**Background**
Shops, hotels and malls clean large areas of hard floor every day, often with customers about and few staff. They need an autonomous floor cleaning robot that sweeps, vacuums and mops in one pass, charges itself, and can be looked after by ordinary cleaning staff.

**Goals**
- Clean at least 350 m² of open floor an hour, and bring in litter from the foot of walls.
- Run 4 hours on a charge at a mean of 210 W.
- Carry at least 3.5 litres of clean water, 2.5 litres of waste water and 2 litres of dirt.
- Stop short of open stairs, and stop at a touch on its nose.
- Let staff empty the containers and change the cleaning tools without workshop tools.

**Constraints**
- 400 robots a year.
- It passes gaps of 550 mm and ledges 600 mm high, and turns round in an aisle of 900 mm.
- Mass at most 60 kg, empty.
- It crosses bevelled door sills 12.7 mm high, with an upright edge of at most 6.4 mm, and climbs 1:12 ramps.
- It uses the existing dock for 38.4 V lithium batteries: 5 A, two sprung contacts 99 and 116 mm above the floor in a head 80 mm wide, and infrared homing. The robot may arrive 25 mm off centre.
- Floors are wet, with hair, grit and mild detergent.
- One press of a stop button takes power from every drive and cleaning motor. With a container out, fingers cannot reach moving parts from above (ISO 13857).
- The maker has a general machine and sheet metal shop with welding, painting and assembly. Regional suppliers offer castings, extrusions, plastics and rubber by all common methods, printed parts, springs and electronics.

# The design

**What the brief asks in numbers**

Full, the robot is 50 kg plus 100 N of water and dirt: about 60 kg. A 1:12 ramp then asks 60 × 9.81 × 0.083 = 49 N. At 0.4 m/s, 350 m²/h needs a track of 243 mm plus overlap. Four hours at 210 W need 840 Wh.

**1. Turning in the aisle sets the axle**

Two driven wheels stand near the middle, at y = -38, with one caster ahead and two behind. The farthest point, a rear corner, is 386 mm from the turning centre, so the robot turns in 0.77 m. An axle level with the rear casters' swivels would put the nose 566 mm out and need 1.13 m.

**2. Wheels that stay down on a sill**

When the front caster stands on a 12.7 mm sill, a fixed axle would hang 12.7 × 305/418 = 9.3 mm in the air. Each wheel therefore sits on a milled 6061 trailing arm that drops 13 mm and rises 8. A spring over the axle gives 5.7 N/mm × 26 mm = 148 N; with the wheel's own weight the tyre bears 175 N.

- At the ramp's foot the wheel drops 6.9 mm and still bears 136 N, and driving presses the two trailing arms down by another 49 × 82/90 = 45 N, so the climb needs a grip of 49/317 = 0.15.
- Each wheel needs 49/2 × 0.07 = 1.7 N m. The direct-drive hub motors give 4, and 10 at peak.
- The tyre's middle stands 34 mm outside the arm's. That 6 N m loads two bronze bushes, 10 mm apart between centres, with 600 N each: 7 MPa.

**3. Dry suction, then a wrung mop**

A scrubbing disc with a squeegee would send water through the blower's air path. Instead a sweeping roller throws dirt into a 32 mm hose, and a mop roller behind a divider is wetted from above and wrung by a blade. A second pump lifts the waste water to its tank.

- Both rollers are 308 mm long: 0.308 × 0.4 × 3600 = 443 m²/h, or 371 with 50 mm of overlap.
- Two side brushes reach 462 mm across, 16 mm past each skirt.
- Five gates in the front flap open about 1560 mm², twice the hose's 804, so they don't throttle it.
- The 5.1 kg module floats on its rollers. The mop bears at most 50 × 131/173 = 38 N; at a friction of 0.6 that takes 0.6 N m of the 0.9 available. The blade uses part of the rest.
- If the sweeper alone carried the module, its drag would press it down further: 50 × 131/(103 − 0.2 × 100) = 79 N at an assumed friction of 0.2. That takes 0.52 N m, just over the rated 0.5, but the mop normally shares the load. The friction is to be measured; if the motor overheats, a stronger one must be fitted.
- Each side brush's 0.45 N m gives 5 N at the tuft tips.
- Both rollers have 2:1 toothed belts and sealed 608 bearings behind felt rings.

**4. Lifting the module off a sill**

A worm gearmotor turns a 14 mm crank under a hook. It needs about 50 N × 0.014 = 0.7 N m of its 2.5, and the worm holds without power. At work the crank stands 7 mm clear of the hook, so the rollers follow the floor.

**5. Three containers above the deck**

Clean tank, bin and waste tank stand side by side and lift out under one lid. Stacked, the lower ones would be trapped. They are rotation-moulded HDPE with 3.5 mm walls, and one rounder corner on each lets it in one way only. The bin's foam seals are soft enough to close under its own weight of about 9.5 N; that is to be tested.

On the bin's floor, the filter would be covered from 1.7 l of dirt. It therefore stands 70 mm up, on an HDPE ring round its port. Of 2 l, 16070 mm² × 70 mm = 1.12 l then lies below it, and the other 0.88 l rises 62 mm beside it, over 14100 mm². Its pleats end 112 mm above its foot, so 50 of their 104 mm stay clear.

**6. A clear view for the lidar**

A slot 41 mm high runs round the nose. Its roof stands on a V-shaped steel wall whose point faces the scanner, and the harness rises behind it, out of the scan. A scanner on the lid would add height and turn with the lid.

**7. Battery and power**

A 20 Ah pack would hold 768 Wh, too little. The 38.4 V, 25 Ah pack holds 960 Wh. It lies low between the webs and weighs 9.5 kg. A converter gives 24 V, 20 A; the cleaning and lift motors, pumps and lights take 16.6 A together. The stop button opens a contactor ahead of the wheel driver and this converter, and also disables the driver. The computers stay on.

**8. Stairs and touches**

The front cliff sensors look 117 mm ahead of the caster's contact. Only the driven tyres brake. They bear 350 N at rest, but as the arms trail, braking takes 82/90 of its own force off that. Stopping 60 kg from 0.4 m/s in 30 mm therefore needs a grip of 0.78; at 0.2 it takes 81 mm. The bumper slides 5 mm on long guides against two springs and presses two switches.

At 0.4 m/s an object that no sensor sees is pushed on after the bumper's 5 mm. As it may be a child, the nose needs a soft front that yields over the whole stopping distance, 81 mm or more, and stays below the depth camera's view; the turn must then be checked again. Sides and tail have no touch sensing; in turns and in reverse the wheel driver therefore limits the wheels' push, and stops them when they reach it. How low that limit can be is to be tested.

The motors could do 1 m/s on mapped ways clear of stairs. If the map were wrong, stopping would take 81 × (1/0.4)² = 506 mm, so the wheel driver is capped at 0.4 m/s everywhere; trips to the dock take longer. Stopping in 81 mm takes 59 N, of which a 1:12 ramp leaves 59 − 49 = 10 N downhill: 0.4 m/s would then take 480 mm, so there the computer lowers the cap to 0.1 m/s, which takes 30 mm. It does so by the map before a ramp, and by its tilt sensor on one; on a ramp that the map lacks, slowing down takes up to 450 mm. The depth camera must therefore find such ramps before the robot is on them; how is to be worked out.

**Making**

- Shells: vacuum-formed 3 mm ABS with 1° of draft. At 400 a year, injection tools for shells of this size aren't justified. Fixing blocks are glued inside skirts and bumper, so no screws pierce them.
- Chassis and body: mostly laser-cut, bent steel, 3 mm for the bases, 2 mm for webs and deck, 1.5 mm for the body wall. Clinch nuts and studs supply threads that thin sheet can't hold.
- Arms, clevises, drive plate and roller door: milled aluminium, for bores that must line up.
- Shafts, pins, bushes and couplings: turned.
- Flaps, seals and gaskets: die cut.
- Gutter, belt guard and sensor mount: printed PA12, as their shapes would each need a tool.
- Bought: motors, pumps, blower, battery, casters, brushes, rollers, bearings, belts, lidar, cameras, screen, computer, driver, converter and hinges.

**Cables and hoses**

Leads drop through two grommeted slots in the deck, with loops at wheels, module and lid. Main power runs in 2 × 2.5 mm² cable, behind the battery's own 40 A fuse as far as the power board and a 30 A fuse after it. Water runs in 4 × 6 mm hose.

**Assembly and service**

1. Build the cleaning module and hang it between the webs.
2. Add base plates, lift, casters, cliff sensors, brush motors and bumper slide.
3. Fit wheels and springs.
4. Fit the deck with blower and pumps, then the slot roof, boards, cameras and top frame.
5. Fit body wall, front band and skirts.
6. Slide in the battery; fit its front stop, lidar, bumper, side brushes and hood.
7. Insert the containers and fit the lid.

For daily care, the magnetic side door and two thumb screws free both rollers to the right.

**Check against the brief**

| Target | Verdict |
|---|---|
| 350 m²/h | Not shown yet: 371 with overlap leaves 1 − 350/371 = 6% of the time for turns. Their share is to be worked out; if it is higher, the rollers must be longer or the overlap smaller |
| Foot of walls | Brushes reach 16 mm past the skirts; following a wall that closely is to be tested. The soft front keeps them 21 + 81 = 102 mm or more from a wall ahead, so corners are not swept out; the buyer has yet to say whether staff may do that by hand |
| 4 h at 210 W | Met by calculation with a new pack: 960/210 = 4.6 h; to be tested. Once it holds less than 840 Wh, it must be replaced |
| Water 3.5 l, waste 2.5 l | Met: 4.3 l; 2.8 l up to the full sensor |
| Dirt 2 l | Room met by calculation: about 2.5 l up to the inlet pipe's top, and at 2 l 50 of the 104 mm of pleats stay clear; suction at 2 l is to be tested |
| Stairs | Met by calculation straight ahead, at 0.4 m/s on the level (81 of 117 mm, if sensors and driver respond within 90 ms) and 0.1 m/s down ramps; missed on a slippery ramp that the map lacks, until the robot has slowed down; at an angle, in reverse and on wet floor to be tested |
| Touch on the nose | Missed at 0.4 m/s, as it pushes on past the bumper's 5 mm; the force that presses the bumper in is to be tested, about 20 N expected |
| Care without tools | Met for containers and rollers; missed for the side brushes, whose screws need a hexagon key; hand screws under the hubs, 22 mm above the floor, would be out of reach. The brushes must snap on instead; the snap's form is to be worked out and its hold tested |
| 550 mm gap, 600 mm ledge, 900 mm aisle | Met as drawn: 462, 510 and 772 mm; the turn is to be checked again with the soft front |
| 60 kg empty | Met by estimate: 50 kg; to be weighed |
| 12.7 mm sill | Wheel drop met: 9.3 of 13 mm; the casters' climb to be tested |
| 1:12 ramp | Climb met by calculation, with the module lifted: a grip of 0.15, against 0.2 assumed in the wet; braking downhill on a wet ramp to be tested |
| Dock | Contacts met: strips reach 39 mm each side, for 25 off centre, in a bay 144 mm wide, for 80 + 2 × 25 = 130; homing to be tested |
| Wet floor, hair and grit | Felts, sealed bearings and stainless roller shafts; life to be tested, and whether detergent cracks the HDPE tanks |
| Stop button | Met by the circuit; of all motors, only the lidar's spindle stays powered |
| Finger safety | Met: 5 mm slots 12 mm above the impeller, where ISO 13857 asks 10 for adults; the bristles lie at least 130 mm down the hose, where it asks 120, even with the module lifted |

Trade-offs I accept:

- The mop leaves 50 mm beside the right skirt and 72 mm beside the left.
- The lifted module's rubber edges rise only 10 to 11 mm at the front, so they brush a full sill.
- One filling lasts 4 hours only if the pump is pulsed down to 18 ml/min.
- Changing the battery means removing bumper and lidar, so it is a workshop job.

**Next**

The model below still lacks the soft front and the snap-on side brushes. All five steps hold up its release, the first three for safety:

1. Build and test the soft front.
2. Test how low the limit on the push in turns and in reverse can be.
3. Work out how the depth camera finds ramps that the map lacks.
4. Measure suction with 2 l of dirt in the bin.
5. Try snap-on side brushes.

design.py (build123d, millimetres) builds the pieces and their assembly, and ends with product, the parts list, where each made piece names the folder of its shop programs. Its other words: bodies: what moves as one, the first standing still; joins: how the copies of a body hold; joints: a tree, each at 0 in the pose drawn; stops: copies that meet at the end of a range; couples: gears, screws, belts and cables; followers: pushed along until they touch; rolls: how it runs on the floor; springs: their two ends; cables: drawn only; order: each copy with the way it comes from, and how far; show: about six seconds of the product at work; along: threaded on before the wire is fixed; slings: cloth or cord fast to two bodies; carries: the load of its use; yearly: how many are made in a year; spec: the ratings, loads, sizes and flows of such a product; drives: what moves each axis. Part 1 of 4:

FILE: design.py
"""Autonomous floor cleaning robot: it sweeps, vacuums and mops. The nose points to -y, +x is its left side.
Shells, chassis and cleaning module share the robot's origin; repeated and bought pieces have their own."""
import math
from functools import cache

from build123d import *


# Skin. A plan is (half width, nose, tail, nose radius, front corner, rear corner).
SHELL_T, DRAFT, SLOPE = 3, 1, 47
SKIRT_PLAN, SKIRT_Z, SKIRT_EDGE = (215, -314, 296, 315, 80, 30), 55, 4
SKIRT_TOP, SKIRT_BLENDS = [(-340, 210), (-139, 214), (-49, 147), (320, 147)], (45, 110)  # the bumper's top falls for draft
SKIRT_RIM, SKIRT_END_X, BUMPER_RIM = 12.5, 72, 17
BUMPER_SEAM, SKIRT_SEAM, DOOR_SEAMS, SEAM = -201.5, -195, (20, 226), 1
DOOR_NOTCH = (136, 217, 62)
DOOR_FIXINGS, MAGNET_Z, PEG_Z, PEG_D = (36, 216), 110, 128, 8
BAND_Z, BAND_STEP, BAND_BEVEL, RECESS, RECESS_R, BUMPER_END = 124, 1.6, 1.4, (-228, 90), 15, -194.5  # the bumper's raised band and the (end, top) of its recess; their edges are bevelled for the hot sheet
HOOD_PLAN, HOOD_Z, LEDGE_Z, LEDGE_Y = (210, -282, 290, 600, 62, 28), 296, 494, -156.5
HOOD_EDGE, HOOD_BLENDS, LEDGE_BLEND, LEDGE_EDGE = [(-320, HOOD_Z), (-101, HOOD_Z), (-11, 385), (320, 385)], (60, 90), 25, 10
LID_PLAN, LID_BASE_Z, LID_Z, CREASE_Y = (196, -275, 278, 450, 48, 16), 360, 510, -172
LID_BLEND, LID_EDGE, LID_GAP = 20, 5, 1
GLASS, SCREEN_DROP, GRILLE_X, GRILLE_DROP, GRILLE_HOLE, GRILLE_PITCH, GRILLE_R = (158, 90), 84, 111, 4, 2, 5, 19
CAMERA_Z, CAMERA_D, STOP_Z, STOP_HOLE, STOP_SINK = 347, 13, 455, 42, 4
BODY_PLAN, PANEL_T, PANEL_Z, PANEL_TOP = (202, -256, 283, 560, 70, 20), 1.5, 58, 412
SLOT_Z, ROOF_Z, SLOT_END, SLOT_TIP_R = 217, 258, -9, 50
BAND_SEAM, BAND_TOP, NOTCH_HALF, NOTCH_BACK = -150, 322, 42, -234
STRIP_Y, STRIP_SHOWS, STRIP_H = (-65, 230), 4, 11
WALL_EYE, LED_Z = (-114, 283), HOOD_EDGE[2][1] + STRIP_H - STRIP_SHOWS
MAIN_SWITCH_Z, CONTACT_Z, CONTACT_T, DOCK_EYE, BUTTON = 170, (99, 116), 6, (14, 77), (-60, 118)

# Chassis
THIN, THICK, FIT, FOAM_T, LEAD_IN, TAPPING_PILOT = 2, 3, 0.3, 4.5, 0.5, 2.8
BASE_Z, BASE_PLAN, BASE_GAP = 60, (194.5, -283, 275.5, 288, 54, 14), (52, 225)
WEB_X, WEB_Y, WEB_ARCH, WEB_FOOT = 86, (-258, 275), (50, BASE_GAP[1], 158), 24
CABLE_SLOT, GROMMET_D = (131, -14, 44, 24), 14.5
UPRIGHT_X, UPRIGHT_Y, UPRIGHT_W, UPRIGHT_TAB, UPRIGHT_HOLES = 182, (28, 240), 36, 28, (50, 70)
FRAME_T, FRAME, OPENING, FRAME_GAP = 6, (194, -10, 274), (162, 18, 242), (-62, 26)
BULKHEAD_X, BULKHEAD_Z = 188, (262, 478)
BATTERY, BATTERY_Y, RAIL_X, RAIL_W, RAIL_T, STOP_SCREW = (160, 232, 133), -87, 39, 20, 8, (30, 13.5)
BATTERY_SOCKETS, SOCKET_Z = (40, 15), 135  # power and data, on its front
BASE_TOP, DECK_Z, ROOF_TOP = BASE_Z + THICK, SLOT_Z - THIN, ROOF_Z + THIN
BATTERY_Z, STRIP_T, STRIP_HOLE = BASE_TOP + RAIL_T, 5, 10
CONTACT_SLEEVE, CONTACT_HOLE = (3.2, 4.5), 4.8  # bore and outside of a brass sleeve: the charger's leads are clamped on metal, not on the insulator
BODY_X, BODY_Y = BODY_PLAN[0], BODY_PLAN[2]
INNER_X, INNER_Y = BODY_X - PANEL_T, BODY_Y - PANEL_T
FRAME_Z = LEDGE_Z - SHELL_T - FRAME_T
UPRIGHT_Z = (SLOT_Z + FRAME_Z) / 2
BULKHEAD_Y = UPRIGHT_Y[0] - UPRIGHT_W / 2 - 2 * THIN - THIN
BLOCK_W, SKIRT_BLOCK, BUMPER_BLOCK = 20, (34, 50, 25), (18, 26, 10)  # depth, height, screw from the shell
BLOCK_Y, BLOCK_X, BLOCK_ANGLES, GLUE = (-160, 5, 238), 100, (-28, -9, 9, 28), 0.15

# Running gear
WHEEL_D, WHEEL_W, WHEEL_X, AXLE_Y = 140, 44, 153, -38
AXLE_Z, AXLE_D, AXLE_FLAT = WHEEL_D / 2, 16, 6
ARM_X, ARM_W, ARM_PIVOT, ARM_TOP, TAIL_TOP = 119, 18, (-128, 82), 91, 103.5
ARM_DROP, ARM_RISE = -8.5, 5.2  # a wheel drops 13 and rises 8: enough for a 12.7 sill or a 1:12 ramp
PIN_D, BUSH_D, LUG_T, CLEVIS_HALF, CAP_SCREWS, CAP_T = 10, 12, 7.8, 18, 15, 8
CLEVIS_FOOT, CLEVIS_LUG, CLEVIS_SCREWS, CLEVIS_DOWELS, DOWEL, DOWEL_SEAT = 5, 12, (-21, 11), (-21, 6), (4, 8), 4.1
SPRING_D, SPRING_WIRE, SPRING_COILS, SPRING_FREE, SEAT_Z = 20, 2.5, 13, 81, 146  # 5.7 N/mm over the axle: a tyre bears 175 N, and 100 N at full drop
BUFFER_Y, BUFFER_H, PAD_T = 2, 30, 4
SLEEVE_D, SLEEVE_H, SHOULDER, SHOULDER_PLAY = 14, 8, (10, 3.7, 16, 2.1), 0.5  # shoulder bush: neck and flange, and its play in a laser-cut hole
CASTERS, CASTER_D, CASTER_TRAIL, CASTER_HOLES = [(0, -167), (145, 251), (-145, 251)], 40, 16, (46, 32)
BRUSH_X, BRUSH_Y, BRUSH_D, BRUSH_HUB, BRUSH_Z, TUFTS = 142, -204, 178, 68, (22, 34), 24
COUPLING_D, FELT_T, BRUSH_BOLTS, GEARBOX_BOLTS, SET_Z = 30, 3, 10, 15.5, 50
LIDAR_Y, LIDAR_D, LIDAR_TOP, LIDAR_Z = -240, 33, 254, 178
SLIDE_Z, SLIDE_TRAVEL, TAB_X, TAB_Y, BUMPER_SPRING_Z, BUMPER_SPRING_L, BUMPER_SWITCH_Z = 56.5, 5, 104, -205, 77, 25, 95
GUIDE_X, GUIDE_Y, LEG_W, TOP_STOP = 55, (-264, -84), 20, (56, -268, 193)
BUMPER_SPRING = (9.5, 0.9, 30)  # outside, wire, free length
CLIFFS, CLIFF_D, CLIFF_SCREW = [(34, -268), (187, -110), (184, 267)], 8, 12  # each side: ahead of the front caster, outside tyre and rear caster

# Cleaning module
MODULE_X, MODULE_Y, MODULE_Z = 180, (59, 203), (24, 76)
MODULE_PIVOT, DRIVE_X, PLATE_T, DOOR_T, DOOR_STEP = (0, 100), 146.5, 10, 12, 2
MODULE_DROP, MODULE_RISE = -3.15, 9.5  # it floats on the rollers, which can sink 5.5 and 9.5 for hollows and wear
SWEEPER, MOP, ROLLER_L, SHAFT_AF, JOURNAL_D = (103, 33), (173, 25), 308, 12, 8  # axis (y, z) of each roller
BELT_PITCH, BELT_TEETH, PULLEY_TEETH, BELT_CENTRES, BELT_W, PULLEY_X = 3, 74, (16, 32), 74.6, 9, 159  # 3M belts
BELT_TAKE_UP, COLLAR_D, KEY_L, GUARD_T = 2, 11, 10, 2  # the motors slide in slots; a roller's bore is round at the door's end
BEARING, SEAT_D, RING_ROOM, MOTOR_PILOT = (8, 22, 7), 21.992, (18, 10), 22  # 608 bearings in seats 22 M7
DIVIDER_Y, FLAP_T, FLAP_X, FLAP_SCREWS, FLAP_SCREW_Z = 139, 2, (-167.5, 146), (-140, -55, 35, 120), 32
GATES, GATE = range(-130, 111, 60), (26, 12)  # litter passes the front flap here
GUTTER_Y, GUTTER_Z, GUTTER_T, SCRAPER_ANGLE, DRAIN = (200.5, 212), (18, 44, 60), 2, 32, (138, 209.5)
HOSE, HOSE_D, SPIGOT_D, SPIGOT_BOLTS, SPIGOT = (16, 90), 32, 33.7, 23.5, (56, 4, 26)  # 32 mm vacuum hose, stretched 5 %
SPRAY_X, SPRAY_D, SPRAY_R, SPRAY_HOLES = (-150, 141), 5, 12, range(-134, 133, 38)
CRANK, CRANK_R, CRANK_D, CRANK_X, CRANK_T, HOOK_X, HOOK_T = (130, 183), 14, 38, -81, 10, (-69, -53, -31), 4
CRANK_TURN = 60
COVER_SPACERS, SPACER_L, LUGS_Y, LUG_Z = [(70, 76), (192, 76), (138, 128)], 22, (118, 188), 42
THUMB_Y, THUMB_Z, LEFT_FLAP_TOP = (85, 177), 90, 38
HOOD_END = DOOR_T - DOOR_STEP - MODULE_X
MODULE_TOP, MODULE_CEILING = MODULE_Z[1], MODULE_Z[1] - PANEL_T
SHAFT_X = (DOOR_T - MODULE_X, DRIVE_X)
MOTORS = [(y, z + BELT_CENTRES) for y, z in (SWEEPER, MOP)]

# Air, water and electrics
TANK_X, BIN_X, WASTE_X, VESSEL_Y = (-158, -50), (-36, 68), (82, 158), (27, 233)  # 4.3 l of water, 3.4 l of dirt, 2.9 l of waste water
VESSEL_T, VESSEL_R, CORNER_R, KEY_R, VESSEL_PLAY, CRADLE_Z = 3.5, 8, 10, 40, 2.5, 255
TANK_FLOOR, TANK_TOP, ARCH_Y, ARCH_R, BIN_FLOOR, BIN_TOP = 231, 460, (72, 205), 12, 225, 450
BIN_MOUTH, BLOWER, BLOWER_BOLTS, PORT_D, STANDPIPE_H = (-23, 55, 53, 207), (HOSE[0], 172), 56, 40, 84
GASKET_T, GASKET_GAP, MOUNT_H, GUARD_SLOT, GUARD_BAR = 6, 4.2, 8, 5, 2
PORT_FLANGE, BLOWER_TOP = (60, BIN_FLOOR - SLOT_Z - GASKET_GAP), DECK_Z - GASKET_GAP
VALVE, VALVE_D, FILLER_Y, FILLER_D, PUMP = (138, 105), 16, 203, 40, (150, 190)
HANDLE_Y, HANDLE_PITCH, HANDLE_T = 122, 96, 6
BIN_FEET, LEVELS = [(x, y) for x in (-16, 48) for y in (58, 205)], [(-75, 272), (18, 300), (100, 440)]  # sensors: water low, bin in, waste full
BOARD_T, BOARD_Z, BOARD_H, STANDOFF_L = 1.6, 340, 90, 10
POWER_BOARD, CONTROL_BOARD, FUSE = (25, 150), (-178, 190), (19, 36.7)  # each board's left edge and width; the main fuse's first pin
POWER_PLUGS = {"battery": 20, "charger": 43, "wheels": 66, "converter": 89, "12 V": 110, "button": 134}
CONTROL_PLUGS = {"right brush": 12, "right bumper": 21, "lift": 30, "limits": 41, "pump": 52, "right cliffs": 64, "dock": 77, "left cliffs": 90, "drain": 101,
                 "24 V": 115.5, "sweeper": 133, "blower": 147, "mop": 160, "left bumper": 170, "left brush": 180}
POWER_TOP_PLUGS = {"contactor": 57, "coil": 86, "power link": 103, "stop": 126}
CONTROL_TOP_PLUGS = {"right light": 20, "wall": 34, "computer": 70, "driver": 120, "left light": 140, "levels": 152, "control link": 170}
DRIVER, COMPUTER, CONVERTER, CONTACTOR = (108, -138, 150, 96), (-112, -146, 120, 110), (-9, -135, 80, 122), (90, -210, 66, 34)  # middle and size
RUN_X, RUN_Z, LID_LEAD = 168, 468, (-50, 256)  # where the leads of stop button and screen run
HINGE, HINGE_X, HINGE_R, HINGE_OPEN = (272, 502), 110, 4.7, 95
HINGE_BASE_T, LEAF_T, LEAF_STUDS, RIB, RIB_Y = 3, 4, [(u, v) for u in (-20, 20) for v in (-36, -52)], (76, 10), (-150, 248)
RIB_Z, COLLAR, RIVET_D = LID_Z - SHELL_T - GLUE, 3.2, 7

X, Y, Z = Vector(1, 0, 0), Vector(0, 1, 0), Vector(0, 0, 1)
SIDES, ON_END = (1, -1), (Align.CENTER, Align.CENTER, Align.MIN)
TAN_DRAFT = math.tan(math.radians(DRAFT))
FASCIA = Plane((0, CREASE_Y, LID_Z), X, Z.rotate(Axis.X, SLOPE))
SCREEN = FASCIA.location * Pos(0, -SCREEN_DROP)


def at(point, way=Z, across=None):
    """A place with its z along way."""
    way = Vector(way)
    return Plane(point, across or (Y if abs(way.X) > 0.9 else X - way * way.X), way).location


def ring(radius, count, start=0):
    return [(radius * math.cos(a), radius * math.sin(a)) for a in (math.radians(start + 360 * k / count) for k in range(count))]


def corners(wide, long):
    return [(i * wide / 2, j * long / 2) for i in SIDES for j in SIDES]


def skirt_face(z):
    """How far the inside of the skirts lies within their plan at that height."""
    return SHELL_T + (z - SKIRT_Z) * TAN_DRAFT


def slot_point(side, x, inward=0):
    """A point of the lidar slot's V-shaped wall."""
    step = inward / math.sqrt(2)
    return side * (x - step), SLOT_END - INNER_X + x + step


def board_place(board):
    return at((board[0], BULKHEAD_Y + THIN - STANDOFF_L, BOARD_Z), -Y)


def board_holes(board):
    return [(x, y) for x in (5, board[1] / 2, board[1] - 5) for y in (24, BOARD_H - 5)]


# A block's origin is its foot at the shell, its x points outward.
SKIRT_BLOCKS = [place for s in SIDES for place in (
    *[at((s * (SKIRT_PLAN[0] - skirt_face(BASE_TOP) - GLUE), y, BASE_TOP), Z, s * X) for y in BLOCK_Y],
    at((s * BLOCK_X, SKIRT_PLAN[2] - skirt_face(BASE_TOP) - GLUE, BASE_TOP), Z, Y))]
BUMPER_BLOCKS = [Pos(0, SKIRT_PLAN[1] + SKIRT_PLAN[3] - BAND_STEP, SLIDE_Z + THICK) * Rot(0, 0, angle - 90) * Pos(SKIRT_PLAN[3] - BAND_STEP - skirt_face(SLIDE_Z + THICK) - 2 * GLUE, 0) for angle in BLOCK_ANGLES]
UPRIGHTS = [at((s * INNER_X, y, UPRIGHT_Z), s * e * Z, s * X) for y, e in zip(UPRIGHT_Y, SIDES) for s in SIDES]
SLIDE_BUSHES = [at((s * GUIDE_X, y, BASE_Z), -Z) for s in SIDES for y in GUIDE_Y]
TOP_STOPS = [at((s * TOP_STOP[0], *TOP_STOP[1:]), Y) for s in SIDES]
DOWELS = [at((s * ARM_X, ARM_PIVOT[0] + v, BASE_Z)) for s in SIDES for v in CLEVIS_DOWELS]
CLIFF_EYES = [at((s * x, y, BASE_TOP), Z, X if y < 0 else -X) for s in SIDES for x, y in CLIFFS]
CRANK_PLACE = at((CRANK_X, *CRANK), X) * Rot(0, 0, CRANK_TURN)
PIVOT_BUSHES = [at((s * WEB_X, *MODULE_PIVOT), s * X) for s in SIDES]
SPIGOTS = [at((*HOSE, MODULE_TOP)), at((*HOSE, DECK_Z), -Z)]
MOUNTS = [(BLOWER[0] + x, BLOWER[1] + y) for x, y in ring(BLOWER_BOLTS, 3, 60)]
PUMPS = [at((-s * PUMP[0], PUMP[1], DECK_Z), -Z, s * X) for s in SIDES]  # clean water first, then waste water
SOCKETS, VALVES = ([at((-s * VALVE[0], VALVE[1], z), -Z) for s in SIDES] for z in (DECK_Z, TANK_FLOOR))
FILLERS = [at((sum(across) / 2, FILLER_Y, TANK_TOP)) for across in (TANK_X, WASTE_X)]
LEVEL_EYES = [at((x, BULKHEAD_Y + THIN, z), Y) for x, z in LEVELS]
COVER_Z, PLUG_T, PORT_H, FILTER_RISE = BIN_TOP + COLLAR, 6, 90, 70  # the filter stands so far above the bin's floor: 2 l of dirt leave half of it clear
HANDLES = [*[at((sum(across) / 2, HANDLE_Y, TANK_TOP + COLLAR), Z, Y) for across in (TANK_X, WASTE_X)], at((sum(BIN_X) / 2, sum(VESSEL_Y) / 2, COVER_Z + THICK), Z, Y)]
HANDLE_FEET = [place * Pos(u * HANDLE_PITCH / 2, 0) for place in HANDLES for u in SIDES]
RIVET_NUTS = [*[place * Pos(0, 0, -COLLAR) for place in HANDLE_FEET[:4]], *[at((sum(BIN_X) / 2, y, BIN_TOP)) for y in (BIN_MOUTH[2] - 12, BIN_MOUTH[3] + 12)]]
BATTERY_STOPS = [at((0, BATTERY_Y + v * (BATTERY[1] / 2 + FIT), BASE_TOP), Z, v * X) for v in SIDES]
STRIP_LEADS = [at((s * BODY_X, 0, LED_Z + 7), s * X) for s in SIDES]
STOP = at((0, HOOD_PLAN[2] - (STOP_Z - HOOD_Z) * TAN_DRAFT, STOP_Z), Y.rotate(Axis.X, DRAFT))
DEPTH_EYE = Plane((0, NOTCH_BACK, ROOF_Z), X, (-Y).rotate(Axis.X, 25)).location * Pos(0, 19)
CLIPS_X, SWITCH_Y = (-86, 66), TAB_Y + BUMPER_SPRING_L
LIMITS = [at((THIN - WEB_X, CRANK[0] + s * (CRANK_D / 2 + 5), CRANK[1]), X, Z) for s in SIDES]
GROMMETS = [at((-WEB_X, y, z), -X) for y, z in ((CRANK[0] - 50, CRANK[1]), (LIDAR_Y, 196))]
DOOR_MAGNETS, DOOR_PEGS = ([at((skirt_face(z) + GLUE - SKIRT_PLAN[0], y, z), X) for y in DOOR_FIXINGS] for z in (MAGNET_Z, PEG_Z))

# Screws and nuts by what they fasten: kind, and where each bears. Machine screws go in with thread locker
SCREWS = {
    "casters": ("Button screw M5x10", [at((x + u, y + v, BASE_Z - THICK), -Z) for x, y in CASTERS for u, v in corners(*CASTER_HOLES)]),
    "web feet": ("Button screw M5x8", [at((s * (WEB_X - 14), y, BASE_TOP + THIN)) for s in SIDES for y in (-200, -110, 20, 234, 263)]),
    "spring seats": ("Button screw M5x8", [at((s * (WEB_X + THICK), y, SEAT_Z + 22), s * X) for s in SIDES for y in (-40, 4)]),
    "slide": ("Button screw M5x12", [place * Pos(0, 0, SHOULDER[1] + SHOULDER[3]) for place in SLIDE_BUSHES]),
    "module pivots": ("Button screw M5x10", [place * Pos(0, 0, SHOULDER[1] + SHOULDER[3]) for place in PIVOT_BUSHES]),
    "clevises": ("Button screw M5x10", [at((s * ARM_X + u * CLEVIS_SCREWS[1], ARM_PIVOT[0] + CLEVIS_SCREWS[0], BASE_TOP + CLEVIS_FOOT)) for s in SIDES for u in SIDES]),
    "arm sleeves": ("Button screw M5x16", [at((s * ARM_X, AXLE_Y, ARM_TOP + SLEEVE_H)) for s in SIDES]),
    "seat sleeves": ("Button screw M5x14", [at((s * ARM_X, AXLE_Y, SEAT_Z - SLEEVE_H), -Z) for s in SIDES]),
    "crank pin": ("Button screw M5x16", [CRANK_PLACE * Pos(0, -CRANK_R, CRANK_T + SLEEVE_H)]),
    "axle caps": ("Cap screw M5x20", [at((s * ARM_X, AXLE_Y + v * CAP_SCREWS, AXLE_Z - AXLE_FLAT - CAP_T), -Z) for s in SIDES for v in SIDES]),
    "battery stops": ("Button screw M4x10", [place * at((s * STOP_SCREW[0], STOP_SCREW[1], -THICK), -Z) for place in BATTERY_STOPS for s in SIDES]),
    "lidar shelf": ("Button screw M4x8", [at((s * WEB_X, y, LIDAR_Z - 16), s * X) for s in SIDES for y in (-249, -223)]),
    "switch angles": ("Button screw M4x8", [at((s * TAB_X + u, SWITCH_Y + 12, BASE_TOP + THIN)) for s in SIDES for u in (-6, 6)]),
    "tab pegs": ("Cap screw M4x6", [at((s * TAB_X, TAB_Y, BUMPER_SPRING_Z), Y) for s in SIDES]),
    "angle pegs": ("Cap screw M4x6", [at((s * TAB_X, SWITCH_Y, BUMPER_SPRING_Z), -Y) for s in SIDES]),
    "lift motor": ("Button screw M4x8", [at((THIN - WEB_X, CRANK[0] + 11 + u, CRANK[1] + v), X) for u, v in corners(44, 28)]),
    "deck": ("Button screw M4x8", [at((s * (WEB_X + 11), y, SLOT_Z)) for s in SIDES for y in (-60, 128, 268)]),
    "slot wall": ("Button screw M4x8", [at((*slot_point(s, x, 11), DECK_Z), -Z) for s in SIDES for x in (86, 176)]),
    "roof": ("Button screw M4x8", [at((*slot_point(s, x, 11), ROOF_TOP)) for s in SIDES for x in (86, 176)]),
    "uprights": ("Button screw M4x8", [at((s * UPRIGHT_X, y, DECK_Z), -Z) for y in UPRIGHT_Y for s in SIDES]),
    "cradle": ("Button screw M4x6", [at((s * 70, y, SLOT_Z + PANEL_T)) for s in SIDES for y in (5, 255)]),
    "pump": ("Button screw M4x10", [place * Pos(0, v * 47, 4) for place in PUMPS for v in SIDES]),
    "driver": ("Lock nut M4", [at((DRIVER[0] + u, DRIVER[1] + v, ROOF_TOP + 4)) for u, v in corners(DRIVER[2] - 10, DRIVER[3] - 30)]),
    "computer": ("Lock nut M4", [at((COMPUTER[0] + u, COMPUTER[1] + v, ROOF_TOP + 4)) for u, v in corners(COMPUTER[2] - 10, COMPUTER[3] - 30)]),
    "converter": ("Lock nut M4", [at((CONVERTER[0], CONVERTER[1] + v * (CONVERTER[3] / 2 - 5), ROOF_TOP + 4)) for v in SIDES]),
    "contactor": ("Lock nut M4", [at((CONTACTOR[0] + u * (CONTACTOR[2] / 2 - 5), CONTACTOR[1], ROOF_TOP + 4)) for u in SIDES]),
    "sensor mount": ("Lock nut M4", [at((s * 30, NOTCH_BACK + 26, ROOF_TOP + 4)) for s in SIDES]),
    "bulkhead": ("Button screw M4x8", [at((s * BULKHEAD_X, BULKHEAD_Y, UPRIGHT_Z + v * UPRIGHT_HOLES[1]), -Y) for s in SIDES for v in SIDES]),
    "wall base": ("Button screw M4x8", [*[at((s * BODY_X, y, 78), s * X) for s in SIDES for y in (-128, 34)], *[at((s * 160, BODY_Y, 78), Y) for s in SIDES]]),
    "wall deck": ("Button screw M4x6", [*[at((s * BODY_X, -170, 201), s * X) for s in SIDES], at((BODY_X, 254, 190), X)]),  # the last stands clear of the corner's bend
    "wall roof": ("Button screw M4x6", [at((s * BODY_X, BAND_SEAM + 10, 308), s * X) for s in SIDES]),
    "wall uprights": ("Button screw M4x6", [at((s * BODY_X, y, UPRIGHT_Z + UPRIGHT_HOLES[0]), s * X) for s in SIDES for y in UPRIGHT_Y]),
    "band": ("Button screw M4x6", [at((s * BODY_X, BAND_SEAM - 8, z), s * X) for s in SIDES for z in (303, 314)]),
    "module arms": ("Button screw M4x8", [at((s * (WEB_X - 10), y, MODULE_CEILING), -Z) for s in SIDES for y in (72, 93)]),
    "door angle": ("Button screw M4x8", [at((HOOD_END + 17, y, MODULE_CEILING), -Z) for y in (80, 125, 190)]),
    "belt cover": ("Button screw M4x6", [at((MODULE_X, y, z), X) for y, z in COVER_SPACERS]),
    "hood": ("Button screw M4x10", [at((s * 176, y, LEDGE_Z)) for s in SIDES for y in (70, 195)]),
    "hinges": ("Button screw M4x12", [at((s * HINGE_X + u, HINGE[0] - 14, LEDGE_Z + HINGE_BASE_T)) for s in SIDES for u in (-27, 27)]),
    "blower": ("Button screw M4x10", [at((x, y, DECK_Z - MOUNT_H - 6), -Z) for x, y in MOUNTS]),
    "drive plate": ("Button screw M4x10", [at((DRIVE_X + PLATE_T / 2, y, z), v * Y) for y, v in zip(MODULE_Y, (-1, 1)) for z in (42, 64)]),
    "lugs": ("Button screw M4x10", [at((-MODULE_X - FLAP_T - THIN, y, LUG_Z), -X) for y in LUGS_Y]),
    "brushes": ("Button screw M4x16", [at((s * BRUSH_X + u, BRUSH_Y + v, BRUSH_Z[0] + 3), -Z) for s in SIDES for u, v in ring(BRUSH_BOLTS, 3, 90)]),
    "sweeper motor": ("Button screw M4x16", [at((DRIVE_X + PLATE_T, MOTORS[0][0] + u, MOTORS[0][1] + v), X) for u, v in ring(19, 4, 45)]),
    "top frame": ("Countersunk screw M4x12", [at((s * UPRIGHT_X, y, FRAME_Z + FRAME_T)) for y in UPRIGHT_Y for s in SIDES]),
    "mop motor": ("Button screw M3x16", [at((DRIVE_X + PLATE_T, MOTORS[1][0] + u, MOTORS[1][1] + v), X) for u, v in ring(15, 4, 45)]),
    "brush motors": ("Button screw M3x6", [at((s * BRUSH_X + u, BRUSH_Y + v, BASE_Z), -Z) for s in SIDES for u, v in ring(GEARBOX_BOLTS, 4, 45)]),
    "cliffs": ("Button screw M3x6", [place * Pos(0, CLIFF_SCREW, 3) for place in CLIFF_EYES]),
    "lidar": ("Button screw M3x8", [at((u, LIDAR_Y + v, LIDAR_Z - THICK), -Z) for u, v in corners(40, 40)]),
    "bumper switches": ("Button screw M3x8", [at((s * TAB_X + u, SWITCH_Y + THIN, BUMPER_SWITCH_Z), Y) for s in SIDES for u in (-5, 5)]),
    "limits": ("Lock nut M3", [place * Pos(-10, 0, 4) for place in LIMITS]),
    "module spigot": ("Button screw M3x8", [SPIGOTS[0] * Pos(u, v, SPIGOT[1]) for u, v in ring(SPIGOT_BOLTS, 3)]),
    "deck spigot": ("Lock nut M3", [SPIGOTS[1] * Pos(u, v, SPIGOT[1]) for u, v in ring(SPIGOT_BOLTS, 3)]),
    "socket": ("Button screw M3x8", [place * Pos(u * 17, 0, 4) for place in SOCKETS for u in SIDES]),
    "divider": ("Button screw M3x6", [at((x, DIVIDER_Y + 10, MODULE_TOP)) for x in (-130, -20, 45, 120)]),
    "hook": ("Button screw M4x8", [at((HOOK_X[1] + 8, y, MODULE_TOP + HOOK_T)) for y in (118, 131)]),
    "front flap": ("Button screw M3x8", [at((x, MODULE_Y[0], FLAP_SCREW_Z), -Y) for x in FLAP_SCREWS]),
    "lip": ("Button screw M3x8", [at((x, DIVIDER_Y, FLAP_SCREW_Z + 20), -Y) for x in FLAP_SCREWS]),
    "gutter": ("Button screw M3x8", [at((x, MODULE_Y[1] + THICK, GUTTER_Z[2] - 7), Y) for x in FLAP_SCREWS]),
    "clips": ("Button screw M3x6", [at((x, MOP[0] + v * 10, MODULE_CEILING - 1), -Z) for x in CLIPS_X for v in SIDES]),
    "wall eye": ("Lock nut M3", [at((-178, WALL_EYE[0] + v * 6, ROOF_TOP + 4)) for v in SIDES]),
    "boards": ("Button screw M3x6", [board_place(b) * Pos(u, v, BOARD_T) for b in (POWER_BOARD, CONTROL_BOARD) for u, v in board_holes(b)]),
    "contact plate": ("Button screw M3x8", [at((s * 35, BODY_Y, CONTACT_Z[1] + 15), Y) for s in SIDES]),
    "contacts": ("Button screw M3x10", [at((s * 28, INNER_Y - CONTACT_T, z), -Y) for z in CONTACT_Z for s in SIDES]),
    "couplings": ("Set screw M4x12", [at((s * BRUSH_X, BRUSH_Y - 14.5, SET_Z), -Y) for s in SIDES]),
    "crank": ("Set screw M4x12", [CRANK_PLACE * at((0, 15, CRANK_T / 2), Y)]),
    "big pulleys": ("Set screw M3x6", [at((PULLEY_X + 14, y, z + 9.5)) for y, z in (SWEEPER, MOP)]),
    "small pulleys": ("Set screw M3x6", [at((PULLEY_X + 14, y, z + 8.5)) for y, z in MOTORS]),
    "skirts": ("Tapping screw 3.5x13", [place * at((-SKIRT_BLOCK[2], 0, -THICK), -Z) for place in SKIRT_BLOCKS]),
    "bumper": ("Tapping screw 3.5x13", [place * at((-BUMPER_BLOCK[2], 0, -THICK), -Z) for place in BUMPER_BLOCKS]),
    "handles": ("Button screw M5x16", [place * Pos(0, 0, HANDLE_T) for place in HANDLE_FEET[:4]]),
    "bin handle": ("Button screw M5x25", [place * Pos(0, 0, HANDLE_T) for place in HANDLE_FEET[4:]]),
    "bin handle nuts": ("Lock nut M5", [place * at((0, 0, -THICK - PLUG_T), -Z) for place in HANDLE_FEET[4:]]),
    "camera": ("Tapping screw 2.2x6.5", [at((u, -257.6, CAMERA_Z + v), -Y) for u, v in corners(28, 28)]),
    "door": ("Thumb screw M5x16", [at((-MODULE_X, y, THUMB_Z), -X) for y in THUMB_Y]),
    "bin cover": ("Thumb screw M5x16", [place * Pos(0, 0, COLLAR + THICK) for place in RIVET_NUTS[4:]]),
    "leaves": ("Lock nut M4", [at((s * HINGE_X + u, HINGE[0] + v, RIB_Z - THIN - LEAF_T), -Z) for s in SIDES for u, v in LEAF_STUDS]),
}
CLEARANCE, STUD_L, CLINCH = {2.2: 2.6, 3: 3.4, 3.5: 3.9, 4: 4.5, 5: 5.5}, {3: 10, 4: 12}, {3: (4.2, 6.3, 1.5), 4: (5.4, 7.9, 2), 5: (6.4, 8.7, 2)}  # clinch nut: shank, body, height

# Sheet is too thin for a thread: screws go into self-clinching nuts, lock nuts onto flush studs. From the head to that sheet's far face:
GRIPS = [
    (THIN, ["angle pegs"]), (THICK, ["tab pegs"]), (1 + PANEL_T, ["clips"]), (2 * PANEL_T, ["divider"]), (2 * PANEL_T + FLAP_T, ["front flap", "lip"]),
    (PANEL_T + THIN, ["cradle", "wall deck", "wall roof", "wall uprights", "band"]), (PANEL_T + THICK, ["wall base", "module arms", "door angle", "gutter"]),
    (2 * THIN, ["deck", "slot wall", "roof", "uprights", "bulkhead"]), (THIN + THICK, ["web feet", "spring seats", "switch angles", "lidar shelf"]), (2 * THICK, ["casters", "battery stops"]),
    (4 + THIN, ["pump", "socket", "driver", "computer", "converter", "contactor", "sensor mount", "wall eye", "limits"]), (SPIGOT[1] + THIN, ["deck spigot"]), (SPIGOT[1] + PANEL_T, ["module spigot"]),
    (SHOULDER[1] + SHOULDER[3] + THIN, ["module pivots"]), (SHOULDER[1] + SHOULDER[3] + THICK, ["slide"]), (FRAME_T + THIN, ["top frame"]), (HOOK_T + PANEL_T, ["hook"]),
    (CLEVIS_FOOT + THICK, ["clevises"]), (SLEEVE_H + THICK, ["seat sleeves"]), (DOOR_T - DOOR_STEP + THICK, ["door"]), (LEAF_T + THIN, ["leaves"]),
]


def screw_size(kind):
    d, _, length = kind.split()[-1].lstrip("M").partition("x")
    return float(d), float(length or STUD_L.get(int(d), 0))


def insert(job, grip):
    """The clinch nuts or studs of a job, and their places on the sheet's far face."""
    kind, spots = SCREWS[job]
    stud = kind.startswith("Lock nut")
    return f"{'Stud' if stud else 'Clinch nut'} M{screw_size(kind)[0]:g}", [spot * at((0, 0, -grip), Z if stud else -Z) for spot in spots]


INSERTS = {
    **{job: insert(job, grip) for grip, jobs in GRIPS for job in jobs},
    "buffers": ("Clinch nut M5", [at((s * ARM_X, BUFFER_Y, SEAT_Z + THICK)) for s in SIDES]),
    "top stops": ("Clinch nut M5", [place * Pos(0, 0, THICK) for place in TOP_STOPS]),
    "mounts": ("Clinch nut M4", [at((x, y, SLOT_Z)) for x, y in MOUNTS]),
}


def places(kind):
    return [place for name, spots in (*SCREWS.values(), *INSERTS.values()) if name == kind for place in spots]


# Features that many pieces share. Each works on the part that is being built.
def bore(spots, d, depth, above=0):
    with Locations(*[spot * Pos(0, 0, -depth) for spot in spots]):
        Cylinder(d / 2, depth + above, align=ON_END, mode=Mode.SUBTRACT)


def lead_in(spots, d):
    with Locations(*[spot * Pos(0, 0, -LEAD_IN) for spot in spots]):
        Cone(d / 2, d / 2 + LEAD_IN, LEAD_IN, align=ON_END, mode=Mode.SUBTRACT)


def clear(*jobs):
    """Clearance holes for these screws."""
    for kind, spots in (SCREWS[job] for job in jobs):
        d, length = screw_size(kind)
        bore(spots, CLEARANCE[d], length, 0.5)


def tap(*jobs, past=2):
    """Tapped holes for these screws."""
    for kind, spots in (SCREWS[job] for job in jobs):
        d, length = screw_size(kind)
        bore(spots, d, length + past, 0.5)


def clinch(*jobs):
    """Holes for these jobs' clinch nuts or studs."""
    for kind, spots in (INSERTS[job] for job in jobs):
        d = int(kind[-1])
        bore(spots, d if kind.startswith("Stud") else CLINCH[d][0], THICK, THICK)


def block(x, y, z, mode=Mode.ADD):
    """A box between these pairs of limits."""
    with Locations((sum(x) / 2, sum(y) / 2, sum(z) / 2)):
        Box(abs(x[1] - x[0]), abs(y[1] - y[0]), abs(z[1] - z[0]), mode=mode)


def rod(d, z0, z1, place=Location(), mode=Mode.ADD):
    with Locations(place * Pos(0, 0, z0)):
        Cylinder(d / 2, z1 - z0, align=ON_END, mode=mode)


def outline(points, radii=0):
    """A polygon with a radius for all corners, or one for each."""
    radii = radii if isinstance(radii, (list, tuple)) else [radii] * len(points)
    with BuildSketch() as shape:
        Polygon(*points, align=None)
        for point, radius in zip(points, radii):
            if radius:
                fillet(shape.vertices().sort_by_distance((*point, 0))[0], radius)
    return shape.sketch


def window(u, v, radius=0):
    return outline([(u[0], v[0]), (u[1], v[0]), (u[1], v[1]), (u[0], v[1])], radius)


def prism(shape, axis, start, end, mode=Mode.ADD):
    """Extrudes a sketch along X (it lies in y, z), Y (x, z) or Z (x, y)."""
    plane = Plane.YZ if axis == X else Plane.XZ if axis == Y else Plane.XY
    extrude(Pos(axis * start) * (plane * shape), end - start, dir=axis, mode=mode)


def turned(profile, place=Location(), mode=Mode.ADD):
    """Revolves (radius, z) points about z."""
    revolve(place * (Plane.XZ * outline(profile)), Axis(place), mode=mode)


def turns(points):
    """Left (1) or right (-1) at each inner point of a line."""
    ways = [Vector(b) - Vector(a) for a, b in zip(points, points[1:])]
    return [math.copysign(1, a.cross(b).Z) for a, b in zip(ways, ways[1:])]


def parallel(points, left):
    """The line that runs beside these points, on their left."""
    normals = [Z.cross(Vector(b) - Vector(a)).normalized() for a, b in zip(points, points[1:])]
    mitres = [(a + b) / (1 + a.dot(b)) for a, b in zip([normals[0], *normals], [*normals, normals[-1]])]
    return [tuple(Vector(p) + m * left)[:2] for p, m in zip(points, mitres)]


def bent(points, t, radii=None):
    """The section of a bent sheet that lies left of these points; inside radii of one thickness unless given."""
    radii, sense = radii or [t] * (len(points) - 2), turns(points)
    near = [r + t * (s > 0) for r, s in zip(radii, sense)]
    far = [r + t * (s < 0) for r, s in zip(radii, sense)]
    return outline([*points, *parallel(points, t)[::-1]], [0, *near, 0, 0, *far[::-1], 0])


def flange(corner, out, up, width, height, t, relief=False):
    """Bends a flange up from a plate that runs out to it; corner is the middle of their outer faces' common edge."""
    place = Plane(corner, out, out.cross(up))
    extrude(place * window((-2 * t, 30), (0, t)), width / 2, both=True, mode=Mode.SUBTRACT)
    for end in SIDES if relief else ():
        slit = Plane(Vector(corner) + place.z_dir * end * (width + t) / 2, out, up)
        extrude(slit * window((-3 * t, 30), (-t / 2, t / 2), [0.45 * t, 0, 0, 0.45 * t]), t, dir=up, mode=Mode.SUBTRACT)
    extrude(place * bent([(-2 * t - 1, 0), (0, 0), (0, height)], t), width / 2, both=True)


def plan(sizes, inset=0):
    """The robot's outline from above: an arched nose, round corners, straight sides and tail."""
    half, nose, tail, arch, corner, rear = sizes
    centre, cx = nose + arch, half - corner
    cy = centre - math.sqrt((arch - corner) ** 2 - cx ** 2)
    reach = (arch - inset) / (arch - corner)
    tx, ty = cx * reach, centre + (cy - centre) * reach
    half, tail, corner, rear = half - inset, tail - inset, corner - inset, rear - inset
    with BuildSketch() as shape:
        with BuildLine():
            ThreePointArc((-tx, ty), (0, nose + inset), (tx, ty))
            RadiusArc((tx, ty), (half, cy), -corner)
            Line((half, cy), (half, tail - rear))
            RadiusArc((half, tail - rear), (half - rear, tail), -rear)
            Line((half - rear, tail), (rear - half, tail))
            RadiusArc((rear - half, tail), (-half, tail - rear), -rear)
            Line((-half, tail - rear), (-half, cy))
            RadiusArc((-half, cy), (-tx, ty), -corner)
        make_face()
    return shape.sketch


def under(line, blends, lower=0):
    """What lies under a blended line of the side view, lowered by so much."""
    points = parallel(line, -lower)
    return outline([*points, (points[-1][0], 0), (points[0][0], 0)], [0, *[r + s * lower for r, s in zip(blends, turns(line))], 0, 0, 0])


def ledge_line(top, crease):
    return [(crease - 200, top - 200 * math.tan(math.radians(SLOPE))), (crease, top), (320, top)]


# Shells, vacuum formed
@cache
def drafted(sizes, foot, line, blends, edge, inset=0, below=0):
    """A plan drawn up from its foot with draft, cut off along a line of the side view, with a round edge there."""
    with BuildPart() as body:
        extrude(Pos(0, 0, foot - below) * plan(sizes, inset - below * TAN_DRAFT), max(z for _, z in line) - foot + below + 5, dir=Z, taper=DRAFT)
        prism(under(line, blends, inset), X, -300, 300, Mode.INTERSECT)
        tops = [face for face in body.faces() if face.normal_at().Z > 0.5]
        fillet([e for face in tops for e in face.edges() if sum(e.is_same(g) for other in tops for g in other.edges()) == 1], edge - inset)
    return body.part


def hood_body(inset=0, below=0):
    return drafted(HOOD_PLAN, HOOD_Z, tuple(ledge_line(LEDGE_Z, LEDGE_Y)), (LEDGE_BLEND,), LEDGE_EDGE, inset, below)


def lid_body(inset=0, below=0):
    return drafted(LID_PLAN, LID_BASE_Z, tuple(ledge_line(LID_Z, CREASE_Y)), (LID_BLEND,), LID_EDGE, inset, below)


def skirt_body(inset=0, below=0):
    return drafted(SKIRT_PLAN, SKIRT_Z, tuple(SKIRT_TOP), SKIRT_BLENDS, SKIRT_EDGE, inset, below)


def bumper_body(inset=0, below=0):
    """The skirts' nose with a raised band, which fades towards the sides, and the recess along its foot."""
    lag, end_lag = 0.4 * inset, 0.6 * inset  # the inside follows each step so much later

    def wall(more):
        extrude(Pos(0, -BAND_STEP, SKIRT_Z - below) * plan(SKIRT_PLAN, inset + more - below * TAN_DRAFT), BAND_Z + BAND_STEP + BAND_BEVEL - lag - SKIRT_Z + below, dir=Z, taper=DRAFT)

    with BuildPart() as recess:
        prism(window((-340, RECESS[0] + end_lag), (0, RECESS[1] + lag), [0, 0, RECESS_R + lag, 0]), X, -300, 300)
        with BuildPart(mode=Mode.SUBTRACT):
            wall(BAND_STEP)
    with BuildPart() as band:
        wall(0)
        chamfer(band.faces().sort_by(Axis.Z)[-1].edges(), BAND_STEP + BAND_BEVEL)
        block((-300, 300), (BUMPER_END, 400), (0, 300), Mode.SUBTRACT)
    with BuildPart() as body:
        add(skirt_body(inset, below))
        block((-300, 300), (BUMPER_END, 400), (0, 300), Mode.SUBTRACT)
        add(band.part)
        add(recess.part, mode=Mode.SUBTRACT)
        rim = [edge for edge in body.edges(Select.LAST) if all(shape.shell().distance_to(edge @ 0.5) < 0.01 for shape in (band.part, recess.part))]
        chamfer([edge for edge in rim if (edge @ 0.5).Z > SKIRT_Z - below + 1], BAND_BEVEL)
    return body.part


def opening():
    """Tank and bin come out through it; the screen's lead passes its notch."""
    (half, front, back), (x, y) = OPENING, LID_LEAD
    return outline([(-half, front), (half, front), (half, back), (x + 8, back), (x + 8, y + 6), (x - 8, y + 6), (x - 8, back), (-half, back)], [12, 12, 12, 3, 6, 6, 3, 12])


def make_hood():
    with BuildPart() as hood:
        add(hood_body())
        add(hood_body(SHELL_T, 1), mode=Mode.SUBTRACT)
        prism(under(HOOD_EDGE, HOOD_BLENDS), X, -300, 300, Mode.SUBTRACT)
        prism(opening(), Z, FRAME_Z, LID_Z, Mode.SUBTRACT)
        bore([at((0, HOOD_PLAN[1], CAMERA_Z), -Y)], CAMERA_D, 10, 5)
        bore([at(STOP.position, Y)], STOP_HOLE, 10, 5)
        clear("hood", "hinges")
    return hood.part


def grille():
    """Hole centres of the two speaker grilles, from the middle of the screen."""
    spots = [(GRILLE_PITCH * (i + j % 2 / 2), GRILLE_PITCH * j * math.sqrt(3) / 2) for j in range(-5, 6) for i in range(-5, 6)]
    return [(s * GRILLE_X + u, v - GRILLE_DROP) for s in SIDES for u, v in spots if math.hypot(u, v) < GRILLE_R]


HINGE_NOTCH = (71, LID_Z - SHELL_T)
LID_RELIEF = (HINGE[0] - 2, LEDGE_Z + 2)  # from this y back, the rim is cut up to this z: it dips as it swings under the hinges


def make_lid():
    with BuildPart() as lid:
        add(lid_body())
        add(lid_body(SHELL_T, 1), mode=Mode.SUBTRACT)
        prism(under(ledge_line(LEDGE_Z, LEDGE_Y), (LEDGE_BLEND,), -LID_GAP), X, -300, 300, Mode.SUBTRACT)
        extrude(SCREEN * screen_window(FIT), SHELL_T + 1, both=True, mode=Mode.SUBTRACT)
        bore([SCREEN * Pos(spot) for spot in grille()], GRILLE_HOLE, SHELL_T + 1, 1)
        for s in SIDES:  # notches for the hinges
            prism(window((s * HINGE_X - HINGE_NOTCH[0] / 2, s * HINGE_X + HINGE_NOTCH[0] / 2), (LEDGE_Z - 9, HINGE_NOTCH[1])), Y, LID_RELIEF[0], 300, Mode.SUBTRACT)
        prism(window((-300, 300), (LEDGE_Z, LID_RELIEF[1])), Y, LID_RELIEF[0], 300, Mode.SUBTRACT)
    return lid.part


def make_lid_rib():
    """Bonded under the lid, it carries a hinge's torque. Origin on its back."""
    half, high = RIB[0] / 2, RIB[1]
    with BuildPart() as rib:
        prism(bent([(half, -high), (half, 0), (-half, 0), (-half, -high)], THIN), Y, *RIB_Y)
        bore([at((u, HINGE[0] + v, 0)) for u, v in LEAF_STUDS], 4, THIN)
    return rib.part


def screen_window(more=0):
    return window((-GLASS[0] / 2 - more, GLASS[0] / 2 + more), (-GLASS[1] / 2 - more, GLASS[1] / 2 + more), 4 + more)


def make_bumper():
    with BuildPart() as bumper:
        add(bumper_body())
        add(bumper_body(SHELL_T, 1), mode=Mode.SUBTRACT)
        prism(plan(SKIRT_PLAN, BUMPER_RIM), Z, 0, 300, Mode.SUBTRACT)
        block((-300, 300), (BUMPER_SEAM, 400), (0, 300), Mode.SUBTRACT)
    return bumper.part


def skirt(side, front, back):
    """A length of the skirt; its rim reaches in to the dark body."""
    with BuildPart() as piece:
        add(skirt_body())
        add(skirt_body(SHELL_T, 1), mode=Mode.SUBTRACT)
        prism(plan(SKIRT_PLAN, SKIRT_RIM), Z, 0, 300, Mode.SUBTRACT)
        block((side * SKIRT_END_X, side * 300), (front, back), (0, 300), Mode.INTERSECT)
    return piece.part


def make_left_skirt():
    return skirt(1, SKIRT_SEAM, 400)


def make_right_skirt():
    return skirt(-1, SKIRT_SEAM, DOOR_SEAMS[0])


def make_corner_skirt():
    return skirt(-1, DOOR_SEAMS[1], 400)


def door_notch():
    return window(DOOR_NOTCH[:2], (SKIRT_Z - 4, DOOR_NOTCH[2]), 3.5)


def make_service_door():
    with BuildPart() as door:
        add(skirt(-1, DOOR_SEAMS[0] + SEAM, DOOR_SEAMS[1] - SEAM))
        prism(door_notch(), X, -300, 0, Mode.SUBTRACT)
    return door.part


PEG_PROFILE = [(0, 0), (PEG_D, 0), (PEG_D, 3), (PEG_D / 2, 3), (PEG_D / 2, 12), (PEG_D / 2 - 2, 16), (0, 16)]


def make_door_peg():
    """Bonded to the service door, it carries it in a hole of the body wall."""
    return round_piece(PEG_PROFILE)


def fixing_block(depth, height, screw):
    """Bonded to a shell, so its end has the shell's draft."""
    with BuildPart() as piece:
        prism(outline([(-depth, 0), (0, 0), (-height * TAN_DRAFT, height), (-depth, height)]), Y, -BLOCK_W / 2, BLOCK_W / 2)
        bore([at((-screw, 0, 0), -Z)], TAPPING_PILOT, 14)
    return piece.part


def make_skirt_block():
    return fixing_block(*SKIRT_BLOCK)


def make_bumper_block():
    return fixing_block(*BUMPER_BLOCK)


def make_light_guide():
    """Follows the hood's lower edge, and shows just under it."""
    with BuildPart() as guide:
        extrude(under(HOOD_EDGE, HOOD_BLENDS, STRIP_SHOWS - STRIP_H), THICK, dir=Z)
        extrude(under(HOOD_EDGE, HOOD_BLENDS, STRIP_SHOWS), THICK, dir=Z, mode=Mode.SUBTRACT)
        block(STRIP_Y, (0, 500), (0, THICK), Mode.INTERSECT)
    return guide.part

# Dark body and chassis, laser cut and bent
def make_body_wall():
    with BuildPart() as wall:
        rear = BODY_PLAN[5] - PANEL_T
        front = SKIRT_SEAM + 10
        prism(bent([(BODY_X, front), (BODY_X, BODY_Y), (-BODY_X, BODY_Y), (-BODY_X, front)], PANEL_T, [rear, rear]), Z, PANEL_Z, PANEL_TOP)
        seam = BAND_SEAM + FIT
        prism(outline([(-200, SLOT_Z), (SLOT_END, SLOT_Z), (SLOT_END, ROOF_Z), (seam, ROOF_Z), (seam, BAND_TOP), (-104, BAND_TOP), (-14, PANEL_TOP), (-14, 430), (-200, 430)]), X, -300, 300, Mode.SUBTRACT)
        for place in SKIRT_BLOCKS:
            x, y, _ = place.position
            notch = (PANEL_Z - 10, BASE_TOP + SKIRT_BLOCK[1] + 7)
            if y < BODY_Y:
                prism(window((y - BLOCK_W / 2 - 2, y + BLOCK_W / 2 + 2), notch, 2), X, x / 2, x, Mode.SUBTRACT)
            else:
                prism(window((x * 0.88, x * 1.42), notch, 2), Y, y / 2, y, Mode.SUBTRACT)
        prism(window((MODULE_Y[0] - 8, MODULE_Y[1] + 4), (40, 138), 6), X, -300, 300, Mode.SUBTRACT)  # rollers come out on the right, belts on the left
        prism(window((WALL_EYE[0] - 9, WALL_EYE[0] + 9), (WALL_EYE[1] - 9, WALL_EYE[1] + 9), 2), X, -300, 0, Mode.SUBTRACT)
        prism(window((-43, 43), (CONTACT_Z[0] - 8, CONTACT_Z[1] + 8), 2), Y, 270, 300, Mode.SUBTRACT)
        prism(window((-11, 11), (MAIN_SWITCH_Z - 15, MAIN_SWITCH_Z + 15)), Y, 270, 300, Mode.SUBTRACT)
        bore([at((s * DOCK_EYE[0], BODY_Y, DOCK_EYE[1]), Y) for s in SIDES], 14, 5, 1)
        bore([at((BUTTON[0], BODY_Y, BUTTON[1]), Y)], 16.2, 5, 1)
        bore(STRIP_LEADS, STRIP_HOLE, 5, 1)  # leads of the light strips
        bore([at((-BODY_X, y, PEG_Z), -X) for y in DOOR_FIXINGS], PEG_D + 2 * FIT, 5, 1)
        clear("wall base", "wall deck", "wall roof", "wall uprights", "contact plate")
    return wall.part


def band_section():
    """Rolled arcs with short flats between them, which the rolls need."""
    half, nose, _, arch, corner, _ = BODY_PLAN
    angle = math.asin((half - corner) / (arch - corner))
    first = arch * math.tan(angle / 2)
    side = [(first, nose), (half, nose + (half - first) * math.tan(angle)), (half, BAND_SEAM)]
    return bent([(-x, y) for x, y in side[::-1]] + side, PANEL_T, [corner - 3, arch - 22, arch - 22, corner - 3])


def make_front_band():
    with BuildPart() as band:
        prism(band_section(), Z, ROOF_Z, BAND_TOP)
        prism(window((-NOTCH_HALF, NOTCH_HALF), (250, HOOD_Z + 2)), Y, -300, -200, Mode.SUBTRACT)
        clear("band")
    return band.part


def make_front_base():
    with BuildPart() as base:
        prism(plan(BASE_PLAN), Z, BASE_Z, BASE_TOP)
        block((-300, 300), (BASE_GAP[0], 400), (0, 100), Mode.SUBTRACT)
        for s in SIDES:
            well = [(128, -115), (179, -115), (179, 36), (128, 36), (128, -8), (89, -8), (89, -64), (106, -64), (106, -84), (128, -84)]
            prism(outline([(s * x, y) for x, y in well], 2), Z, 0, 100, Mode.SUBTRACT)
            prism(window((s * TAB_X - 13, s * TAB_X + 13), (TAB_Y - 8, TAB_Y + SLIDE_TRAVEL + 2.5), 2), Z, 0, 100, Mode.SUBTRACT)
            bore([at((s * BRUSH_X, BRUSH_Y, BASE_TOP))], 12.4, THICK)
        bore(CLIFF_EYES, CLIFF_D + 0.4, THICK)
        bore(DOWELS, DOWEL_SEAT, 0, THICK)
        for spot in SCREWS["wall base"][1][:4]:
            x, y, _ = spot.position
            flange((math.copysign(INNER_X, x), y, BASE_Z), X * math.copysign(1, x), Z, 22, 28, THICK)
        clinch("casters", "web feet", "slide", "clevises", "switch angles", "wall base")
        tap("cliffs")
        clear("brush motors", "skirts", "battery stops")
    return base.part


def make_rear_base():
    with BuildPart() as base:
        prism(plan(BASE_PLAN), Z, BASE_Z, BASE_TOP)
        block((-300, 300), (-400, BASE_GAP[1]), (0, 100), Mode.SUBTRACT)
        bore(CLIFF_EYES, CLIFF_D + 0.4, THICK)
        for spot in SCREWS["wall base"][1][4:]:
            flange((spot.position.X, INNER_Y, BASE_Z), Y, Z, 30, 28, THICK)
        clinch("casters", "web feet", "wall base")
        tap("cliffs")
        clear("skirts")
    return base.part


def web(side):
    """Stands between the bases and the deck, and bridges the cleaning module."""
    with BuildPart() as piece:
        inner = WEB_X - THIN
        line = [(WEB_X - WEB_FOOT, BASE_TOP + THIN), (inner, BASE_TOP + THIN), (inner, DECK_Z), (WEB_X + 20, DECK_Z)]
        prism(bent([(side * x, z) for x, z in line][::-side], THIN), Y, *WEB_Y)
        prism(window(WEB_ARCH[:2], (0, WEB_ARCH[2]), 15), X, -300, 300, Mode.SUBTRACT)
        prism(window((-195, -70), (95, 185), 15), X, -300, 300, Mode.SUBTRACT)
        prism(window((241, 264), (95, 140), 8), X, -300, 300, Mode.SUBTRACT)
        if side > 0:
            prism(window((222, 264), (166, 202), 8), X, -300, 300, Mode.SUBTRACT)
        else:
            bore([at((-WEB_X, *CRANK), -X)], 14.5, THIN)
            bore(GROMMETS, GROMMET_D, THIN)
            clear("lift motor")
            clinch("limits")
        clear("web feet", "lidar shelf")
        clinch("spring seats", "module pivots", "deck")
    return piece.part


def make_left_web():
    return web(1)


def make_right_web():
    return web(-1)


def cable_slot(more=0):
    half, long = CABLE_SLOT[2] / 2 + more, CABLE_SLOT[3] / 2 + more
    return window((-half, half), (-long, long), 7 + more)


def make_deck():  # its front is the floor of the lidar slot
    with BuildPart() as deck:
        prism(plan((INNER_X - FIT, SKIRT_PLAN[1] + 15, INNER_Y - FIT, SKIRT_PLAN[3] - 15, SKIRT_PLAN[4] - 15, BODY_PLAN[5])), Z, DECK_Z, SLOT_Z)
        for s in SIDES:
            flange((s * INNER_X, 38, SLOT_Z), s * X, -Z, 446, 35, THIN, True)
            prism(Pos(s * CABLE_SLOT[0], CABLE_SLOT[1]) * cable_slot(), Z, DECK_Z, SLOT_Z, Mode.SUBTRACT)
        bore([at((0, LIDAR_Y, SLOT_Z))], LIDAR_D + 3, THIN)
        bore([at((*HOSE, SLOT_Z))], HOSE_D, THIN)
        with BuildSketch(Plane((*BLOWER, DECK_Z))):  # slots keep fingers from the impeller, 12 below (ISO 13857)
            for k in range(-2, 3):
                with Locations((k * (GUARD_SLOT + GUARD_BAR), 0)):
                    SlotOverall(38 - 4 * k * k, GUARD_SLOT, rotation=90)
        extrude(amount=THIN, mode=Mode.SUBTRACT)
        bore(SOCKETS, 20, THIN)
        clear("deck", "slot wall", "uprights")
        clinch("cradle", "pump", "socket", "deck spigot", "wall deck", "mounts")
    return deck.part


def make_slot_wall():
    with BuildPart() as wall:
        end = INNER_X - FIT
        prism(bent([slot_point(-1, end), slot_point(1, 0), slot_point(1, end)], THIN, [SLOT_TIP_R - THIN]), Z, SLOT_Z + FIT, ROOF_Z - FIT)
        for s in SIDES:
            inward = Vector(-s, 1).normalized()
            for z, out in ((SLOT_Z, -Z), (ROOF_Z, Z)):
                flange((*slot_point(s, 125), z), out, inward, 168, 18, THIN, True)
        clinch("slot wall", "roof")
    return wall.part


def make_slot_roof():
    with BuildPart() as roof:
        prism(plan(BODY_PLAN, PANEL_T + 2 * FIT), Z, ROOF_Z, ROOF_TOP)
        block((-300, 300), (BULKHEAD_Y - 2, 400), (0, 300), Mode.SUBTRACT)
        prism(window((-152, 152), (-28, 20), 6), Z, 0, 300, Mode.SUBTRACT)  # the harness rises here
        block((-NOTCH_HALF - 3 - FIT, NOTCH_HALF + 3 + FIT), (-300, NOTCH_BACK + 4 + FIT), (0, 300), Mode.SUBTRACT)
        for s in SIDES:
            flange((s * INNER_X, BAND_SEAM + 2, ROOF_Z), s * X, Z, 34, BAND_TOP - ROOF_Z, THIN, True)
        clear("roof")
        clinch("driver", "computer", "converter", "contactor", "sensor mount", "wall eye", "wall roof", "band")
    return roof.part


def make_upright():
    """Origin in the middle of its outer face."""
    half = (FRAME_Z - SLOT_Z) / 2
    with BuildPart() as upright:
        prism(bent([(-UPRIGHT_TAB, -half), (0, -half), (0, half), (-UPRIGHT_TAB, half)], THIN), Y, -UPRIGHT_W / 2, UPRIGHT_W / 2)
        flange((0, -UPRIGHT_W / 2 - 2 * THIN, 0), -Y, -X, 2 * half - 16, 22, THIN)
        for end in SIDES:
            bore([at((UPRIGHT_X - INNER_X, 0, end * half), end * Z), at((0, 0, end * UPRIGHT_HOLES[0]), X)], CLINCH[4][0], THIN)
            bore([at((BULKHEAD_X - INNER_X, -UPRIGHT_W / 2 - 2 * THIN, end * UPRIGHT_HOLES[1]), -Y)], CLINCH[4][0], THIN)
    return upright.part


def make_top_frame():
    with BuildPart() as frame:
        prism(window((-FRAME[0], FRAME[0]), FRAME[1:], 16), Z, FRAME_Z, FRAME_Z + FRAME_T)
        prism(opening(), Z, FRAME_Z, LID_Z, Mode.SUBTRACT)
        block(FRAME_GAP, (OPENING[2] - 5, 300), (FRAME_Z, LID_Z), Mode.SUBTRACT)  # the stop switch passes when the hood lifts off
        with Locations(*SCREWS["top frame"][1]):
            CounterSinkHole(2.25, 4.5, FRAME_T, 90)
        tap("hood", "hinges")
    return frame.part
